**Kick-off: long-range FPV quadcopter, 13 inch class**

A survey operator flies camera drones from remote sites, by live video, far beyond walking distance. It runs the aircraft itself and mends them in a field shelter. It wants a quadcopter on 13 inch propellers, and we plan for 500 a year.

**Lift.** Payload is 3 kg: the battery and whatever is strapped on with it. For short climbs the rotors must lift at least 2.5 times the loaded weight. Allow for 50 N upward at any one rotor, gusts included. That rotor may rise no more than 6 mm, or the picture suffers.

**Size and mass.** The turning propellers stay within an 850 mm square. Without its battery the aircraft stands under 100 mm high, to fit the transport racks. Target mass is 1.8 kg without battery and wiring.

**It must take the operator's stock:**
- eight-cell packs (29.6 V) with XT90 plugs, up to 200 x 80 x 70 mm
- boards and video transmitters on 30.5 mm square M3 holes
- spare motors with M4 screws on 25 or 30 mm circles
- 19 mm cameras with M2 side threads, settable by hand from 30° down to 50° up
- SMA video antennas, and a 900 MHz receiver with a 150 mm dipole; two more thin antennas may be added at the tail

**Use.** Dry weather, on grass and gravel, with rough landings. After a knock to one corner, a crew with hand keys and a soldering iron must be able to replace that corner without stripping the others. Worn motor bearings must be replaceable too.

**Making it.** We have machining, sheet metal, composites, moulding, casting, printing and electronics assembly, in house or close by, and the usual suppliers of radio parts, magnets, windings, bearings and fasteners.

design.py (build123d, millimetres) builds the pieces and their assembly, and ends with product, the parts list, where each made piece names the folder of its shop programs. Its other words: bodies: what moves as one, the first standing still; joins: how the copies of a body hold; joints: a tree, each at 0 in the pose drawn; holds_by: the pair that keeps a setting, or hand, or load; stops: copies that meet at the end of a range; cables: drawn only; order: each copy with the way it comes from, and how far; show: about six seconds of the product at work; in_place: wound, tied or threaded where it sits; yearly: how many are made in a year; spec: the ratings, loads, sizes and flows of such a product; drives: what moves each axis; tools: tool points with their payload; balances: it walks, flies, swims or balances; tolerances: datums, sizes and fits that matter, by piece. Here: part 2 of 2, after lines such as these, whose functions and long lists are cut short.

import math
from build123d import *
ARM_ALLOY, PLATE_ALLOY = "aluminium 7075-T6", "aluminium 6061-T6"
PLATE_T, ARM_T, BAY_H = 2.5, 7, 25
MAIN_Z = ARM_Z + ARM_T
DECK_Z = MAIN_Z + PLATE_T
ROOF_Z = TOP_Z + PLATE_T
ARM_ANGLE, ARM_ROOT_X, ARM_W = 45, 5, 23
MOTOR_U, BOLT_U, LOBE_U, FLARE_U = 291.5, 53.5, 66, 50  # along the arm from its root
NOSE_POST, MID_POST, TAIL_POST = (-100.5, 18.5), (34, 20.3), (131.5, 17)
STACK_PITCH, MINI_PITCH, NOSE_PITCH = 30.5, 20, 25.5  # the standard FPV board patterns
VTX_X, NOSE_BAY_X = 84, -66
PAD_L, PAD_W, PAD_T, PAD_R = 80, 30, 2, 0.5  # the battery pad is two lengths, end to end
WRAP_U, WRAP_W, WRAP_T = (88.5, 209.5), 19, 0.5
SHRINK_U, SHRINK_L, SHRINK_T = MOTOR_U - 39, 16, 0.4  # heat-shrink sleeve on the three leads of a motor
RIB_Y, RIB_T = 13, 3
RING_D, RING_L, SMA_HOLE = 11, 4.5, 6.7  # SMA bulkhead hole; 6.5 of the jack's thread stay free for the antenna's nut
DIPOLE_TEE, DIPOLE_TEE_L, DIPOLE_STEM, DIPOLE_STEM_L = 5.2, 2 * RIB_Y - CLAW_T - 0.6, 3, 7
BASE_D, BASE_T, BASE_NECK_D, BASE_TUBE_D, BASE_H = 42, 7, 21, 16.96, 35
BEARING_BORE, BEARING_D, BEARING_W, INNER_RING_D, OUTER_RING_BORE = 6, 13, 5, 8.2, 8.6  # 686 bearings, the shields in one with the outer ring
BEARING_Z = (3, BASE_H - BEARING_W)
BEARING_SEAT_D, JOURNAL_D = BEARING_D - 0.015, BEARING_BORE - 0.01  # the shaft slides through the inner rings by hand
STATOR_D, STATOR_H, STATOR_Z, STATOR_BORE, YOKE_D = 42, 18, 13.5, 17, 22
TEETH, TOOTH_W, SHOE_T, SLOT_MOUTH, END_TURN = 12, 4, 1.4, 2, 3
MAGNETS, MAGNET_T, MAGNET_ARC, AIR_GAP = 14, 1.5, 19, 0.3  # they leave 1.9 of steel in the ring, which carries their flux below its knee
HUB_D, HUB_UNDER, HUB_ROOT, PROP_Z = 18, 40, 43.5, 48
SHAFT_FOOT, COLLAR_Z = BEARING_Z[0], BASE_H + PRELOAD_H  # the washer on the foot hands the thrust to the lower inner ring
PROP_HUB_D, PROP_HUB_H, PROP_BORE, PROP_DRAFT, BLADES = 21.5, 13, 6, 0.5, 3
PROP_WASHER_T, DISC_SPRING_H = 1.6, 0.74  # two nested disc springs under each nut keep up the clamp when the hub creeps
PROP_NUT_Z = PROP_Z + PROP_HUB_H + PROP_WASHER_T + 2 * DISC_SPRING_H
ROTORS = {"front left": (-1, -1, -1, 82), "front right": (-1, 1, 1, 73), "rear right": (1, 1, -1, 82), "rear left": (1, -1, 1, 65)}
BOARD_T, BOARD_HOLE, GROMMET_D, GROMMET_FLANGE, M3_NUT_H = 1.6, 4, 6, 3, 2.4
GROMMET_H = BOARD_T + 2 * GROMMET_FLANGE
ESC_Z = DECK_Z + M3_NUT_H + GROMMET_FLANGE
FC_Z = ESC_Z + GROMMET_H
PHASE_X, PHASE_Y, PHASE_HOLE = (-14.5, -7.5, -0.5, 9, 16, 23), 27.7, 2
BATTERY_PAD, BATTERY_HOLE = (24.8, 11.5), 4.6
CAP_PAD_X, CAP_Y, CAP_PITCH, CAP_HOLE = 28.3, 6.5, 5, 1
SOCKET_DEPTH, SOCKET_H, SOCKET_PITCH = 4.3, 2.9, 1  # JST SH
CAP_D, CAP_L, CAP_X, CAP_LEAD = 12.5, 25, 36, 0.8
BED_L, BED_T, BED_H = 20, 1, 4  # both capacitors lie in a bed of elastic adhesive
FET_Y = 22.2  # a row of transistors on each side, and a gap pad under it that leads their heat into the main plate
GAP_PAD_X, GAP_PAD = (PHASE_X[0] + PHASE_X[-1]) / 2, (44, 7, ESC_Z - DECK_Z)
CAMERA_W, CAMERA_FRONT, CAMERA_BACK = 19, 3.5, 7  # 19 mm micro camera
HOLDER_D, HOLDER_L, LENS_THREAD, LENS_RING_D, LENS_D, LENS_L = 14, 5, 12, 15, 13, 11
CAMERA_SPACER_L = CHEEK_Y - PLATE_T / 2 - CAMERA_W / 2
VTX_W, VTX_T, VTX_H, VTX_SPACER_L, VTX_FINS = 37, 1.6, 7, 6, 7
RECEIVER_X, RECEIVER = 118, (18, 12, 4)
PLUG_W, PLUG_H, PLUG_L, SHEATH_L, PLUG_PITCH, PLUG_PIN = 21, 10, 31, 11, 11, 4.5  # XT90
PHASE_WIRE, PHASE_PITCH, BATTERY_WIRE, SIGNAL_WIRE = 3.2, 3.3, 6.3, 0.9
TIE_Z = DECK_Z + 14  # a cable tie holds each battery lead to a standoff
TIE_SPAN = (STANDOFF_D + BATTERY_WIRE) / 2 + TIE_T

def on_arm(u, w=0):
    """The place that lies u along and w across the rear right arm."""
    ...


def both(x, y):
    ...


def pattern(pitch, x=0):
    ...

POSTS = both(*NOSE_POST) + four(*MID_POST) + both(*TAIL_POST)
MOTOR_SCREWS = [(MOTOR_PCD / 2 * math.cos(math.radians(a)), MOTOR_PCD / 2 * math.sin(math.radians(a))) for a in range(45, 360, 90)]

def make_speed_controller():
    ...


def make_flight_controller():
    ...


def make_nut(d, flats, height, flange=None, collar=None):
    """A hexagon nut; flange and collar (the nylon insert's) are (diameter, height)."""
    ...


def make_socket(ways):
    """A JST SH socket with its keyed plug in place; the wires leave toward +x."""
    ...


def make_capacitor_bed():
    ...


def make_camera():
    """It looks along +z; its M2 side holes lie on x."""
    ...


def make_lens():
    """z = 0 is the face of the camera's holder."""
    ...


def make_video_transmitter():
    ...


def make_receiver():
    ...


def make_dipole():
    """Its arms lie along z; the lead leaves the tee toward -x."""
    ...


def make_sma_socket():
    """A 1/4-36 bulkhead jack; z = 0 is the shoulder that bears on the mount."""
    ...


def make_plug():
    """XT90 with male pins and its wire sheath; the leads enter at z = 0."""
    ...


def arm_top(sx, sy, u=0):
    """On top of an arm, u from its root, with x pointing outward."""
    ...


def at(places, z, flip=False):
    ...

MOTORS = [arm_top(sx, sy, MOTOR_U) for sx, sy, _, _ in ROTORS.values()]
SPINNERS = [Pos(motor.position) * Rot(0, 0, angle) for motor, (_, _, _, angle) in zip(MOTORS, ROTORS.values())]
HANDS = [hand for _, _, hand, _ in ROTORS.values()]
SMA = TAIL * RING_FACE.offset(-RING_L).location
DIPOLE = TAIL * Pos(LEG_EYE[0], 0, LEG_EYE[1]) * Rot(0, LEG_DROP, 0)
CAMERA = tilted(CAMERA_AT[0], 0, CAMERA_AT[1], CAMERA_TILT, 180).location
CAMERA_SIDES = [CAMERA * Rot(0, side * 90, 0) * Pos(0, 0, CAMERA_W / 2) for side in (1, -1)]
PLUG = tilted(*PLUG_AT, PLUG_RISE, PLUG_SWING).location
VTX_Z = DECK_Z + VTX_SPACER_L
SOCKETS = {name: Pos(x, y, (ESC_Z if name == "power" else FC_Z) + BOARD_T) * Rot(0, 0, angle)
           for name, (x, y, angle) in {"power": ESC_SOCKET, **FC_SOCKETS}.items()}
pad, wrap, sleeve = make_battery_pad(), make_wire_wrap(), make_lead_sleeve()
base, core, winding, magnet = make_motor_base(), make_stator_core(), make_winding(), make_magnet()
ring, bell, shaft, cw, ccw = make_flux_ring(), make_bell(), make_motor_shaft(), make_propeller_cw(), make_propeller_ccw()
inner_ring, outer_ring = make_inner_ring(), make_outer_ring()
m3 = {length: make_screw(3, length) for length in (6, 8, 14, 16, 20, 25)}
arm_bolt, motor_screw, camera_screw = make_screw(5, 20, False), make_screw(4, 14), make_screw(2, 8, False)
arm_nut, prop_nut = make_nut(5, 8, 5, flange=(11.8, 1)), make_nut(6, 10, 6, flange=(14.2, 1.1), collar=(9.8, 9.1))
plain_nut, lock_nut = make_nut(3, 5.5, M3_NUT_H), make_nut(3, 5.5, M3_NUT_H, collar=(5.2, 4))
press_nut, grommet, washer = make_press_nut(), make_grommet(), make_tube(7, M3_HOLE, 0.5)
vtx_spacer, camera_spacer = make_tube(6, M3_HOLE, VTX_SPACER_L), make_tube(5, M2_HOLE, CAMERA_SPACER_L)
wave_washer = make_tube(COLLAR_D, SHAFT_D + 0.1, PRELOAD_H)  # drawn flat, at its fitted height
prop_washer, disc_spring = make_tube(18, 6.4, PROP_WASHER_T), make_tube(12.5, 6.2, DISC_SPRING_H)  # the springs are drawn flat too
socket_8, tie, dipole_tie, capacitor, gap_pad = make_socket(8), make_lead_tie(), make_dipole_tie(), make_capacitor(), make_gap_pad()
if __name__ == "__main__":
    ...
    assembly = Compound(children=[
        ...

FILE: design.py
        *[arm_top(sx, sy, u) * Plane.YZ.location * wrap for sx, sy, _, _ in ROTORS.values() for u in WRAP_U],  # Wire wrap
        *[arm_top(sx, sy, SHRINK_U) * Plane.YZ.location * sleeve for sx, sy, _, _ in ROTORS.values()],  # Lead sleeve
        *[motor * base for motor in MOTORS],  # Motor base
        *[motor * place * motor_screw for motor in MOTORS for place in at(MOTOR_SCREWS, -ARM_T, True)],  # Motor screw
        *[motor * core for motor in MOTORS],  # Stator core
        *[motor * winding for motor in MOTORS],  # Winding
        *[motor * Pos(0, 0, z) * outer_ring for motor in MOTORS for z in BEARING_Z],  # Bearing outer ring
        *[rotor * Pos(0, 0, z) * inner_ring for rotor in SPINNERS for z in BEARING_Z],  # Bearing inner ring
        *[rotor * shaft for rotor in SPINNERS],  # Motor shaft
        *[rotor * bell for rotor in SPINNERS],  # Bell
        *[rotor * ring for rotor in SPINNERS],  # Flux ring
        *[rotor * Rot(0, 0, k * 360 / MAGNETS - MAGNET_ARC / 2) * magnet for rotor in SPINNERS for k in range(MAGNETS)],  # Magnet
        *[rotor * Pos(0, 0, SHAFT_FOOT - 0.5) * washer for rotor in SPINNERS],  # Shaft washer
        *[rotor * Pos(0, 0, BASE_H) * wave_washer for rotor in SPINNERS],  # Wave washer
        *[rotor * Pos(0, 0, SHAFT_FOOT - 0.5) * Rot(180, 0, 0) * m3[6] for rotor in SPINNERS],  # Shaft screw
        *[rotor * Pos(0, 0, PROP_Z) * cw for rotor, hand in zip(SPINNERS, HANDS) if hand < 0],  # Propeller CW
        *[rotor * Pos(0, 0, PROP_Z) * ccw for rotor, hand in zip(SPINNERS, HANDS) if hand > 0],  # Propeller CCW
        *[rotor * Pos(0, 0, PROP_Z + PROP_HUB_H) * prop_washer for rotor in SPINNERS],  # Propeller washer
        *[rotor * Pos(0, 0, PROP_NUT_Z - k * DISC_SPRING_H) * disc_spring for rotor in SPINNERS for k in (2, 1)],  # Disc spring
        *[rotor * Pos(0, 0, PROP_NUT_Z) * prop_nut for rotor in SPINNERS],  # Propeller nut
        *[place * m3[25] for place in at(pattern(STACK_PITCH), MAIN_Z, True)],  # Stack screw
        *[place * plain_nut for place in at(pattern(STACK_PITCH), DECK_Z)],  # Nut
        *[place * grommet for z in (ESC_Z, FC_Z) for place in at(pattern(STACK_PITCH), z - GROMMET_FLANGE)],  # Grommet
        *[place * lock_nut for place in at(pattern(STACK_PITCH), FC_Z + BOARD_T + GROMMET_FLANGE)
          + at(pattern(STACK_PITCH, VTX_X), VTX_Z + VTX_T)],  # Lock nut
        Pos(0, 0, ESC_Z) * make_speed_controller(),  # Speed controller-1
        Pos(0, 0, FC_Z) * make_flight_controller(),  # Flight controller-1
        *[SOCKETS[name] * socket_8 for name in ("power", "esc")],  # Harness socket
        SOCKETS["video"] * make_socket(5),  # Video socket-1
        SOCKETS["radio"] * make_socket(4),  # Radio socket-1
        SOCKETS["camera"] * make_socket(3),  # Camera socket-1
        *[place * capacitor for place in at(both(CAP_X, CAP_Y), DECK_Z + BED_T)],  # Capacitor
        Pos(CAP_X + CAP_L / 2, 0, DECK_Z) * make_capacitor_bed(),  # Capacitor bed-1
        *[place * gap_pad for place in at(both(GAP_PAD_X, FET_Y), DECK_Z)],  # Gap pad
        CAMERA * make_camera(),  # Camera-1
        CAMERA * Pos(0, 0, CAMERA_FRONT + HOLDER_L) * make_lens(),  # Lens-1
        *[side * camera_spacer for side in CAMERA_SIDES],  # Camera spacer
        *[side * Pos(0, 0, CAMERA_SPACER_L + PLATE_T) * camera_screw for side in CAMERA_SIDES],  # Camera screw
        Pos(VTX_X, 0, VTX_Z) * make_video_transmitter(),  # Video transmitter-1
        *[place * vtx_spacer for place in at(pattern(STACK_PITCH, VTX_X), DECK_Z)],  # Transmitter spacer
        *[place * m3[16] for place in at(pattern(STACK_PITCH, VTX_X), MAIN_Z, True)],  # Transmitter screw
        Pos(RECEIVER_X, 0, DECK_Z) * make_receiver(),  # Receiver-1
        DIPOLE * Rot(90, 0, 0) * make_dipole(),  # Dipole antenna-1
        *[DIPOLE * Pos(0, y, 0) * Rot(90, 0, 0) * dipole_tie for _, y in both(0, RIB_Y)],  # Dipole tie
        SMA * make_sma_socket(),  # SMA socket-1
        SMA * Pos(0, 0, RING_L) * make_nut(6.35, 8, 2),  # SMA nut-1
        PLUG * make_plug(),  # Battery plug-1
        *[Pos(x, y, TIE_Z) * Rot(0, 0, 180 * (y < 0)) * tie for x, y in both(*MID_POST)],  # Lead tie
    ])


# ================================================================ cables
def point(place, x=0, y=0, z=0):
    return tuple((place * Pos(x, y, z)).position)


def way(place, x=0, y=0, z=0):
    return tuple(Vector(point(place, x, y, z)) - place.position)


def cable(d, finish, points, ways, last_body="frame"):
    """A cable through these points. ways: its direction by a point's number; elsewhere it runs smoothly between the neighbours."""
    points = [Vector(p) for p in points]
    ways = {k % len(points): Vector(w) for k, w in ways.items()}
    for k, (a, b, c) in enumerate(zip(points, points[1:], points[2:]), 1):
        ways.setdefault(k, (b - a).normalized() + (c - b).normalized())
    bodies = ["frame"] * (len(points) - 1) + [last_body]
    return {"d": d, "finish": finish, "through": [[body, [round(v, 2) for v in p], [round(v, 3) for v in ways[k].normalized()]]
                                                  for k, (body, p) in enumerate(zip(bodies, points))]}


LIE_Z = MAIN_Z + PHASE_WIRE / 2 + 0.1
# The middle wire of an arm: along and across the arm, height, heading and slope
FRONT_SWING = [(47, 27, 24, -12, -0.17), (62, 15.5, 20, -51, -0.2)]
REAR_SWING = [(48, 16, 25, -11, -0.1), (62, 11.5, 21.5, -36, -0.3)]
ARM_RUN = [(70, 4.6, 17.8, -42, -0.22), (82, 0, LIE_Z, 0, 0), (WRAP_U[0] + WRAP_W, 0, LIE_Z, 0, 0), (150, -1.5, LIE_Z + 1, 0, 0),
           (WRAP_U[1] - WRAP_W, 0, LIE_Z, 0, 0), (WRAP_U[1] + WRAP_W, 0, LIE_Z, 0, 0),
           *[(SHRINK_U + end * SHRINK_L / 2, 0, LIE_Z + SHRINK_T, 0, 0) for end in (-1, 1)], (MOTOR_U - 22, 0, MAIN_Z + 3.6, 0, 0.35),
           (MOTOR_U - 14.3, 0, MAIN_Z + STATOR_Z - END_TURN - 0.5, 0, 1.5)]


def phase_wire(sx, sy, lane):
    """From its pad round the arm bolt, under both wraps, to the winding. Lane 1 is the one nearest the waist."""
    x, aside = PHASE_X[1 + lane] if sx < 0 else PHASE_X[4 - lane], lane * PHASE_PITCH
    points, ways = [(x, sy * PHASE_Y, ESC_Z + BOARD_T + PHASE_WIRE / 2)], [(0, sy, 0)]
    for u, w, z, heading, slope in (FRONT_SWING if sx < 0 else REAR_SWING) + ARM_RUN:
        turn = math.radians(heading)
        x, y = on_arm(u - aside * math.sin(turn), w + aside * math.cos(turn))
        points.append((sx * x, sy * y, z))
        ways.append((sx * math.cos(turn + math.radians(ARM_ANGLE)), sy * math.sin(turn + math.radians(ARM_ANGLE)), slope))
    return cable(PHASE_WIRE, "black rubber", points, dict(enumerate(ways)))


def battery_lead(side, finish):
    x, y = BATTERY_PAD
    points = [(x, side * (y + 1), ESC_Z + BOARD_T + BATTERY_WIRE / 2), (MID_POST[0], side * (MID_POST[1] - TIE_SPAN), TIE_Z), (68, side * 14.5, 34.5),
              (97, side * 10.5, 35), (111, side * 6.5 - 0.5, 39.5), (126, side * 5.5 - 2, 48.5), point(PLUG, side * PLUG_PITCH / 2)]
    return cable(BATTERY_WIRE, finish, points, {0: (1, side * 0.15, 0.7), 1: (1, 0, 0.15), -1: way(PLUG, z=1)})


def signal_wires(socket, colours, route, end, last_body="frame"):
    """One wire from each way of a socket, way 1 first; route gives the further points for a wire that lies so far off the middle in y."""
    mouth = SOCKETS[socket] * Pos(SOCKET_DEPTH / 2 + 1, 0, SOCKET_H / 2)
    offsets = [way(mouth, y=(k - (len(colours) - 1) / 2) * SOCKET_PITCH)[1] for k in range(len(colours))]
    return [cable(SIGNAL_WIRE, f"{colour} plastic", [tuple(mouth.position + Vector(0, y, 0)), *route(y)], {0: way(mouth, x=1), -1: end}, last_body)
            for colour, y in zip(colours, offsets)]


def harness_route(y):
    mouth = SOCKETS["power"] * Pos(SOCKET_DEPTH / 2 + 1, 0, SOCKET_H / 2)
    x, middle, z = mouth.position
    return [(x - 7, middle + y, z + GROMMET_H + 1.2), (x - 12, middle + y, z + GROMMET_H / 2), (x - 7, middle + y, z - 1.2), (x, middle + y, z)]


# Rails: the pack (8 cells, 29.6 V, 33.6 V full) reaches the speed controller through the XT90 and two 8 AWG leads: 28 A in hover with 3 kg,
#   and 165 A at full throttle. The flight controller holds it to 90 A until the plug's heating tests allow some seconds above that. Planes, vias and the four shunts bear 4 x 36 A for good, and 4 x 60 A as a peak.
#   The shunts' amplifier reports to all four motor processors, which limit the current, and to the flight controller.
#   Two 1000 uF cans and ceramics at the bridges share 13 A of ripple with the pack. Pack, straps and video antenna are the pilot's own.
#   The plug is the only isolator; the radio's disarm switch and its failsafe stop all four drives. No brakes or encoders: commutation is by back-EMF.
# Each motor: three 16 AWG phase wires from its own bridge on the speed controller (36 A rated, 60 A peak). The speed controller makes its own 10 V and 3.3 V.
# Eight-wire harness: pack voltage (0.45 A) behind a 2 A fuse, ground, four throttle signals, current and telemetry, between the two boards.
# Flight controller: 10 V 1 A to the video transmitter (with two grounds, video, control); 5 V 1 A to the camera (with ground, video) and to the
#   receiver (with ground and one serial port); 3.3 V to its processor, gyro, barometer and log memory.
# Coaxial leads join the transmitter to the SMA socket and the receiver to the dipole.
CABLES = [
    *[phase_wire(sx, sy, lane) for sx, sy, _, _ in ROTORS.values() for lane in (-1, 0, 1)],
    battery_lead(-1, "#d8382a plastic"), battery_lead(1, "black rubber"),
    *signal_wires("esc", ["red", "black", "white", "white", "white", "white", "yellow", "green"], harness_route, (1, 0, 0)),
    *signal_wires("camera", ["red", "black", "yellow"],
                  lambda y: [(-38, 6 + y, 33), (-56, y - 6, 32), (-72, y - 10, 28), (-86, y - 2, 26), point(CAMERA, -y, 0, -CAMERA_BACK)], way(CAMERA, z=1), "camera"),
    *signal_wires("video", ["red", "black", "yellow", "black", "green"],
                  lambda y: [(40, y - 4.5, 33), (60, y - 4.5, 32), (VTX_X - VTX_W / 2 + 0.5, y - 4.5, VTX_Z + 3.5)], (1, 0, -1)),
    *signal_wires("radio", ["red", "black", "white", "blue"],
                  lambda y: [(45, y + 4, 33), (80, y + 1, 31.5), (103, y, 31), (RECEIVER_X - 6, y, DECK_Z + RECEIVER[2])], (0.3, 0, -1)),
    cable(1.8, "black rubber", [(VTX_X + VTX_W / 2 - 0.5, 7, VTX_Z + 3.5), (120, 6, 25), (134, 1.5, 26.5), point(SMA, z=-9)],
          {0: (1, 0, 0), -1: way(SMA, z=1)}),
    cable(1.2, "black rubber", [(RECEIVER_X + RECEIVER[0] / 2, 0, DECK_Z + 2), (138, 0, DECK_Z + 1.5), point(DIPOLE, -DIPOLE_STEM_L)],
          {0: (1, 0, 0), -1: way(DIPOLE, x=1)}),
]


# ================================================================ product
def copies(name, first, last=None):
    return [f"{name}-{k}" for k in range(first, (last or first) + 1)]


def share(name, n, each):
    """The copies of a piece that belong to motor n."""
    return copies(name, (n - 1) * each + 1, n * each)


def propeller(n):
    return f"Propeller {'CW' if HANDS[n - 1] < 0 else 'CCW'}-{HANDS[:n].count(HANDS[n - 1])}"


def arm_of(n):
    return f"{'Mirrored arm' if n % 2 else 'Arm'}-{(n + 1) // 2}"


def put(names, direction=None, travel=30):
    names = [names] if isinstance(names, str) else names
    return {"put": names, "from": list(direction), "travel": travel} if direction else {"put": names}


def thread(d, pitch, start, end, male=False):
    return {"male": male, "d": d, "pitch": pitch, "from": list(start), "to": list(end)}


ABOVE, BELOW = (0, 0, 1), (0, 0, -1)
NUMBERS = range(1, len(ROTORS) + 1)


def motor_steps(n):
    # The glued rotor is balanced to G6.3 with epoxy putty in the ring's skirt and under the bell's rim; balancer and putty are left out
    lower, upper = zip(share("Bearing outer ring", n, 2), share("Bearing inner ring", n, 2))
    return [{"group": f"rotor {n}", "steps": [put(f"Bell-{n}"), put(f"Motor shaft-{n}", BELOW, 45), put(f"Flux ring-{n}", BELOW, 45),
                                              put(share("Magnet", n, MAGNETS), BELOW, 35)]},
            {"group": f"motor {n}", "steps": [put(f"Motor base-{n}"), put(list(lower), BELOW, 15), put(list(upper), ABOVE, 15),
                                              put([f"Stator core-{n}", f"Winding-{n}"], ABOVE, 35), put(f"Wave washer-{n}", ABOVE, 10),
                                              put(f"@rotor {n}", ABOVE, 45), put(f"Shaft washer-{n}", BELOW, 10), put(f"Shaft screw-{n}", BELOW, 15)]},
            put(f"@motor {n}", ABOVE), put(share("Motor screw", n, 4), BELOW, 20)]


def motor_joins(n):
    return [[f"Stator core-{n}", f"Motor base-{n}", "glue"], [f"Motor shaft-{n}", f"Bell-{n}", "press"], [f"Flux ring-{n}", f"Bell-{n}", "glue"],
            *[[name, f"Flux ring-{n}", "glue"] for name in share("Magnet", n, MAGNETS)],
            *[[name, f"Motor base-{n}", "press"] for name in share("Bearing outer ring", n, 2)]]


def rotor_body(n):
    return [*(f"{name}-{n}" for name in ("Motor shaft", "Bell", "Flux ring", "Wave washer", "Shaft washer", "Shaft screw", "Propeller washer", "Propeller nut")), propeller(n),
            *share("Magnet", n, MAGNETS), *share("Bearing inner ring", n, 2), *share("Disc spring", n, 2)]


def spin(turns):
    """Turns of the four rotors, in the order of ROTORS; each hinge's axis points the way that its rotor turns."""
    return {name: 360 * t for name, t in zip(ROTORS, turns)}


CHARCOAL, ANODISED, BLACK_METAL, PLATED, BLACK_STEEL = "#303133 anodised", "#1c1c1e anodised", "#1c1c1e paint", "nickel", "blackened steel"
STATOR = "4218 brushless motor stator, wound, 12 slots, 380 rpm/V, 33.6 V 60 A"
CAMERA_UNIT = "19 mm micro FPV camera 5 V 0.6 W with M12 lens"
SMA_UNIT = "SMA bulkhead jack with nut"
FC_PLUGS = ["Harness socket-2", "Camera socket-1", "Video socket-1", "Radio socket-1"]
CAMERA_RANGE = (-47, 54)  # from the lens on the deck to the lens at the roof
product = {
    "name": "GK V4 13 inch long-range FPV quadcopter",
    "yearly": 500,
    "pieces": {
        "Main plate": {"folder": "main_plate", "material": PLATE_ALLOY, "finish": CHARCOAL},
        "Lower plate": {"folder": "lower_plate", "material": PLATE_ALLOY, "finish": CHARCOAL},
        "Top plate": {"folder": "top_plate", "material": PLATE_ALLOY, "finish": CHARCOAL},
        "Arm": {"folder": "arm", "material": ARM_ALLOY, "finish": CHARCOAL},
        "Mirrored arm": {"folder": "mirrored_arm", "material": ARM_ALLOY, "finish": CHARCOAL},
        "Camera cheek": {"folder": "camera_cheek", "material": PLATE_ALLOY, "finish": CHARCOAL},
        "Standoff": {"folder": "standoff", "material": "aluminium 6061-T6", "finish": ANODISED},
        "Battery pad": {"folder": "battery_pad", "material": "rubber EPDM", "finish": "#2c2c2c rubber"},
        "Tail mount": {"folder": "tail_mount", "material": "PA12", "finish": "black plastic"},
        "Motor base": {"folder": "motor_base", "material": "aluminium 6061-T6", "finish": ANODISED},
        "Bell": {"folder": "bell", "material": "aluminium 7075-T6", "finish": ANODISED},

        "Flux ring": {"folder": "flux_ring", "material": "mild steel S235", "finish": BLACK_METAL},
        "Motor shaft": {"folder": "motor_shaft", "material": "stainless steel 420", "finish": "stainless steel"},
        "Propeller CW": {"folder": "propeller_cw", "material": "PA6-GF30", "finish": "#3a3a3a plastic"},
        "Propeller CCW": {"folder": "propeller_ccw", "material": "PA6-GF30", "finish": "#3a3a3a plastic"},
        "Speed controller": {"folder": "speed_controller", "material": "FR4", "finish": "black plastic"},
        "Flight controller": {"folder": "flight_controller", "material": "FR4", "finish": "black plastic"},
        "Stator core": {"bought": STATOR, "material": "electrical steel M270-35A", "finish": "#3c3f3c paint", "grams": 94},
        "Winding": {"bought": STATOR, "material": "copper", "finish": "#8a3020 paint", "grams": 40},
        "Magnet": {"bought": "N42SH neodymium arc magnet 18 x 7.5 x 1.5", "material": "neodymium", "finish": "nickel", "grams": 1.48},
        "Bearing outer ring": {"bought": "BEARING 686"},
        "Bearing inner ring": {"bought": "BEARING 686"},
        "Wave washer": {"bought": "crest-to-crest wave spring washer 6.1 x 8 x 0.2, 5 turns of 2.5 waves, 2.4 free, 10 N at 1.5", "material": "spring steel",
                        "finish": BLACK_STEEL, "grams": 0.17},
        "Shaft washer": {"bought": "ISO7089 M3"},
        "Shaft screw": {"bought": "ISO7380 M3x6"},
        "Motor screw": {"bought": "ISO7380 M4x14", "finish": BLACK_STEEL},
        "Propeller nut": {"bought": "DIN 6926 M6 flanged lock nut", "material": "steel", "finish": BLACK_STEEL, "grams": 3.6,
                          "threads": [thread(6, 1, (0, 0, 0), (0, 0, 9))]},
        "Propeller washer": {"bought": "large M6 washer 6.4 x 18 x 1.6", "material": "steel", "finish": PLATED, "grams": 2.8},
        "Disc spring": {"bought": "disc spring 12.5 x 6.2 x 0.7, 1.0 free, 670 N when pressed by 0.23", "material": "spring steel",
                        "finish": BLACK_STEEL, "grams": 0.5},
        "Arm bolt": {"bought": "ISO4762 M5x20", "finish": PLATED},
        "Arm nut": {"bought": "DIN 6923 M5 serrated flange nut", "material": "steel", "finish": PLATED, "grams": 1.9,
                    "threads": [thread(5, 0.8, (0, 0, 0), (0, 0, 5))]},
        "Press nut": {"bought": "KF2-M3 broaching nut with knurled shank", "material": "steel", "finish": "zinc steel", "grams": 0.3,
                      "threads": [thread(3, 0.5, (0, 0, -1.5), (0, 0, 1.5))]},
        "Root screw": {"bought": "ISO7380 M3x14", "finish": BLACK_STEEL},
        "Standoff bolt": {"bought": "ISO7380 M3x20", "finish": BLACK_STEEL},
        "Plate screw": {"bought": "ISO7380 M3x8", "finish": PLATED},
        "Stack screw": {"bought": "ISO7380 M3x25", "finish": BLACK_STEEL},
        "Transmitter screw": {"bought": "ISO7380 M3x16", "finish": BLACK_STEEL},
        "Camera screw": {"bought": "ISO4762 M2x8", "finish": BLACK_STEEL},
        "Nut": {"bought": "ISO4032 M3", "finish": BLACK_STEEL},
        "Lock nut": {"bought": "ISO10511 M3", "finish": PLATED},
        "Grommet": {"bought": "M3 anti-vibration grommet 6 x 7.6", "material": "silicone", "finish": "black rubber", "grams": 0.15},
        "Transmitter spacer": {"bought": "nylon spacer 3.2 x 6 x 6", "material": "PA6", "finish": "black plastic", "grams": 0.14},
        "Camera spacer": {"bought": "nylon spacer 2.2 x 5 x 2", "material": "PA6", "finish": "black plastic", "grams": 0.04},
        "Wire wrap": {"bought": "adhesive cloth tape 19 mm", "material": "fabric", "finish": "black fabric", "grams": 0.5},
        "Lead sleeve": {"bought": "heat-shrink sleeve 9.5 x 16", "material": "HDPE", "finish": "black plastic", "grams": 0.2},
        "Dipole tie": {"bought": "cable tie 2.5 x 100", "material": "PA6", "finish": "black plastic", "grams": 0.1},
        "Lead tie": {"bought": "cable tie 2.5 x 100", "material": "PA6", "finish": "black plastic", "grams": 0.1},
        # each socket is one piece with the plug that sits in it
        "Harness socket": {"bought": "JST SH 8-way connector, socket and plug", "material": "PA6", "finish": "#e8e2d0 plastic", "grams": 0.25},
        "Video socket": {"bought": "JST SH 5-way connector, socket and plug", "material": "PA6", "finish": "#e8e2d0 plastic", "grams": 0.18},
        "Radio socket": {"bought": "JST SH 4-way connector, socket and plug", "material": "PA6", "finish": "#e8e2d0 plastic", "grams": 0.15},
        "Camera socket": {"bought": "JST SH 3-way connector, socket and plug", "material": "PA6", "finish": "#e8e2d0 plastic", "grams": 0.12},
        "Capacitor": {"bought": "low-ESR electrolytic capacitor 1000 uF 50 V, 12.5 x 25", "material": "aluminium", "finish": "black plastic", "grams": 5},
        "Capacitor bed": {"bought": "elastic MS polymer adhesive", "material": "rubber", "finish": "black rubber", "grams": 1.4},
        "Gap pad": {"bought": "self-adhesive thermal gap pad 44 x 7 x 6, 6 W/mK, Shore 00-20", "material": "silicone", "finish": "#333436 rubber", "grams": 5},
        "Camera": {"bought": CAMERA_UNIT, "material": "aluminium", "finish": "#b3121f paint", "grams": 6,
                   "threads": [thread(2, 0.4, (side * CAMERA_W / 2, 0, 0), (side * (CAMERA_W / 2 - 4.5), 0, 0)) for side in (-1, 1)]
                   + [thread(LENS_THREAD, 0.5, (0, 0, CAMERA_FRONT + HOLDER_L), (0, 0, CAMERA_FRONT))]},
        "Lens": {"bought": CAMERA_UNIT, "material": "aluminium", "finish": "black plastic", "grams": 3,
                 "threads": [thread(LENS_THREAD, 0.5, (0, 0, 0), (0, 0, -4), True)]},
        "Video transmitter": {"bought": "5.8 GHz video transmitter 10 V 7 W with heat sink", "material": "aluminium", "finish": BLACK_METAL, "grams": 18},
        "Receiver": {"bought": "900 MHz radio receiver 5 V 0.5 W, sleeved", "material": "FR4", "finish": "black plastic", "grams": 1.5},
        "Dipole antenna": {"bought": "900 MHz T dipole antenna", "material": "PVC", "finish": "black plastic", "grams": 3},
        "SMA socket": {"bought": SMA_UNIT, "material": "brass", "finish": "gold", "grams": 3.5, "threads": [thread(6.35, 0.706, (0, 0, 13), (0, 0, 0), True)]},
        "SMA nut": {"bought": "SMA nut 1/4-36", "material": "brass", "finish": "gold", "grams": 0.4, "threads": [thread(6.35, 0.706, (0, 0, 0), (0, 0, 2))]},
        "Battery plug": {"bought": "XT90 battery plug, male, 90 A, with sheath", "material": "PA6", "finish": "#f5b02e plastic", "grams": 9},
    },
    "bodies": {"frame": ["Main plate-1"], **{f"{name} rotor": rotor_body(n) for n, name in zip(NUMBERS, ROTORS)},
               "camera": ["Camera-1", "Lens-1", *copies("Camera spacer", 1, 2), *copies("Camera screw", 1, 2)]},
    # Shaft screws, motor screws and all screws in standoffs or press nuts are set with threadlocker, which is not listed as a join
    "joins": [
        *[join for n in NUMBERS for join in motor_joins(n)],
        *[[name, "Main plate-1", "press"] for name in copies("Press nut", 1, 4)],
        *[[name, "Top plate-1", "glue"] for name in copies("Battery pad", 1, 2)],
        *[[name, arm_of(n), "glue"] for n in NUMBERS for name in share("Wire wrap", n, 2)],
        *[[name, "Speed controller-1", "solder"] for name in ("Harness socket-1", *copies("Capacitor", 1, 2))],
        *[[name, "Flight controller-1", "solder"] for name in FC_PLUGS],
        *[["Capacitor bed-1", name, "glue"] for name in ("Main plate-1", *copies("Capacitor", 1, 2))],
        *[[name, "Main plate-1", "glue"] for name in copies("Gap pad", 1, 2)],
        *[[f"Lead tie-{k}", f"Standoff-{POSTS.index(post) + 1}", "tie"] for k, post in enumerate(both(*MID_POST), 1)],
        ["Receiver-1", "Main plate-1", "glue"],  # by double-sided tape; pads and wraps have their own adhesive too
        *[[name, held, "tie"] for name in copies("Dipole tie", 1, 2) for held in ("Tail mount-1", "Dipole antenna-1")],
    ],
    "joints": [
        *[{"name": name, "type": "hinge", "on": "frame", "moves": f"{name} rotor", "at": list(point(motor, z=BASE_H)), "axis": [0, 0, hand]}
          for name, motor, hand in zip(ROTORS, MOTORS, HANDS)],
        {"name": "camera tilt", "type": "hinge", "on": "frame", "moves": "camera", "at": list(point(CAMERA)), "axis": [0, 1, 0],
         "range": list(CAMERA_RANGE), "holds_by": ["Camera screw-1", "Camera cheek-1"]},
    ],
    # the camera is set by hand and held by the friction of both its screws
    "stops": [{"joint": "camera tilt", "at": angle, "between": ["Lens-1", plate]} for angle, plate in zip(CAMERA_RANGE, ("Main plate-1", "Top plate-1"))],
    "drives": [{"joint": name, "by": [f"Stator core-{n}", f"Flux ring-{n}"], "rated": 0.9, "peak": 1.5, "speed": 8500 * 6} for n, name in zip(NUMBERS, ROTORS)],
    "tools": [{"on": "Top plate-1", "at": [0, 0, ROOF_Z + PAD_T], "payload_kg": 3}],
    "balances": True,
    "tolerances": {"Motor base": {"features": [{"at": [BEARING_SEAT_D / 2, 0, z + BEARING_W / 2], "size": "H6"} for z in BEARING_Z]}},
    "cables": CABLES,
    "order": [
        put("Main plate-1"), put(copies("Stack screw", 1, 4), BELOW), put(copies("Nut", 1, 4), ABOVE), put(copies("Press nut", 1, 4), ABOVE, 10),
        *[put(arm_of(n), way(motor, x=1), LOBE_U + 5) for n, motor in zip(NUMBERS, MOTORS)], put("Lower plate-1", BELOW, 15),
        put(copies("Root screw", 1, 4), BELOW, 20), put(copies("Arm bolt", 1, 4), BELOW), put(copies("Arm nut", 1, 4), ABOVE, 15),
        put(copies("Plate screw", 1, 4) + copies("Standoff bolt", 1, 4), BELOW), put(copies("Standoff", 1, 8), ABOVE, 15),
        *[step for n in NUMBERS for step in motor_steps(n)],
        {"group": "speed controller", "steps": [put("Speed controller-1"), put("Harness socket-1", ABOVE, 10), put(copies("Capacitor", 1, 2), ABOVE, 20),
                                                put(copies("Grommet", 1, 4), ABOVE, 10)]},
        put(copies("Gap pad", 1, 2), ABOVE, 10), put("Capacitor bed-1", ABOVE, 10), put("@speed controller", ABOVE),
        {"group": "flight controller", "steps": [put("Flight controller-1"), put(FC_PLUGS, ABOVE, 10),
                                                 put(copies("Grommet", 5, 8), ABOVE, 10)]},
        put("@flight controller", ABOVE), put(copies("Lock nut", 1, 4), ABOVE, 15),
        put(copies("Transmitter screw", 1, 4), BELOW, 20), put(copies("Transmitter spacer", 1, 4), ABOVE, 20), put("Video transmitter-1", ABOVE),
        put(copies("Lock nut", 5, 8), ABOVE, 15), put("Receiver-1", ABOVE),
        {"group": "camera", "steps": [put(["Camera-1", "Lens-1"]),
                                      *[put(f"{name}-{n}", (0, side, 0), 15) for n, side in ((1, -1), (2, 1)) for name in ("Camera spacer", "Camera cheek", "Camera screw")]]},
        put("@camera", ABOVE),
        {"group": "tail", "steps": [put("Tail mount-1"), put("SMA socket-1", way(SMA, z=-1), 45), put("SMA nut-1", way(SMA, z=1), 15),
                                    put("Dipole antenna-1", way(DIPOLE, x=1), 15), {"put": copies("Dipole tie", 1, 2), "in_place": "tied"}]},
        put("@tail", ABOVE, 45), put("Battery plug-1", ABOVE),  # the plug hangs on its two leads
        put(copies("Lead sleeve", 1, 4), ABOVE, 10),  # they come on the motors' leads
        {"put": copies("Lead tie", 1, 2), "in_place": "tied"}, {"put": copies("Wire wrap", 1, 8), "in_place": "wound"},
        put("Top plate-1", ABOVE), put(copies("Plate screw", 5, 12), ABOVE, 15), put("Battery pad-1", ABOVE, 10), put("Battery pad-2", ABOVE, 10),
        put([propeller(n) for n in NUMBERS], ABOVE), put(copies("Propeller washer", 1, 4), ABOVE, 15), *[put(copies("Disc spring", 1, 8)[k::2], ABOVE, 15) for k in (0, 1)],
        put(copies("Propeller nut", 1, 4), ABOVE, 15),
    ],
    "show": [
        {"move": {"camera tilt": 25}, "seconds": 1},
        {"move": spin((1, 1, 1, 1)), "seconds": 1.5},
        {"move": spin((5, 5, 5, 5)), "seconds": 2, "steady": True},
        {"move": {**spin((8, 8, 9, 9)), "camera tilt": 0}, "seconds": 1.5, "steady": True},
    ],
    "spec": {"grams": 1800, "volts": 29.6, "mates": [["Main plate-1", "holes 30.5"], ["Motor base-1", "PCD 30"]],
             "loads": [{"on": "Motor base-1", "newtons": 50, "way": list(ABOVE)}]},  # one rotor's full thrust, and a gust
}
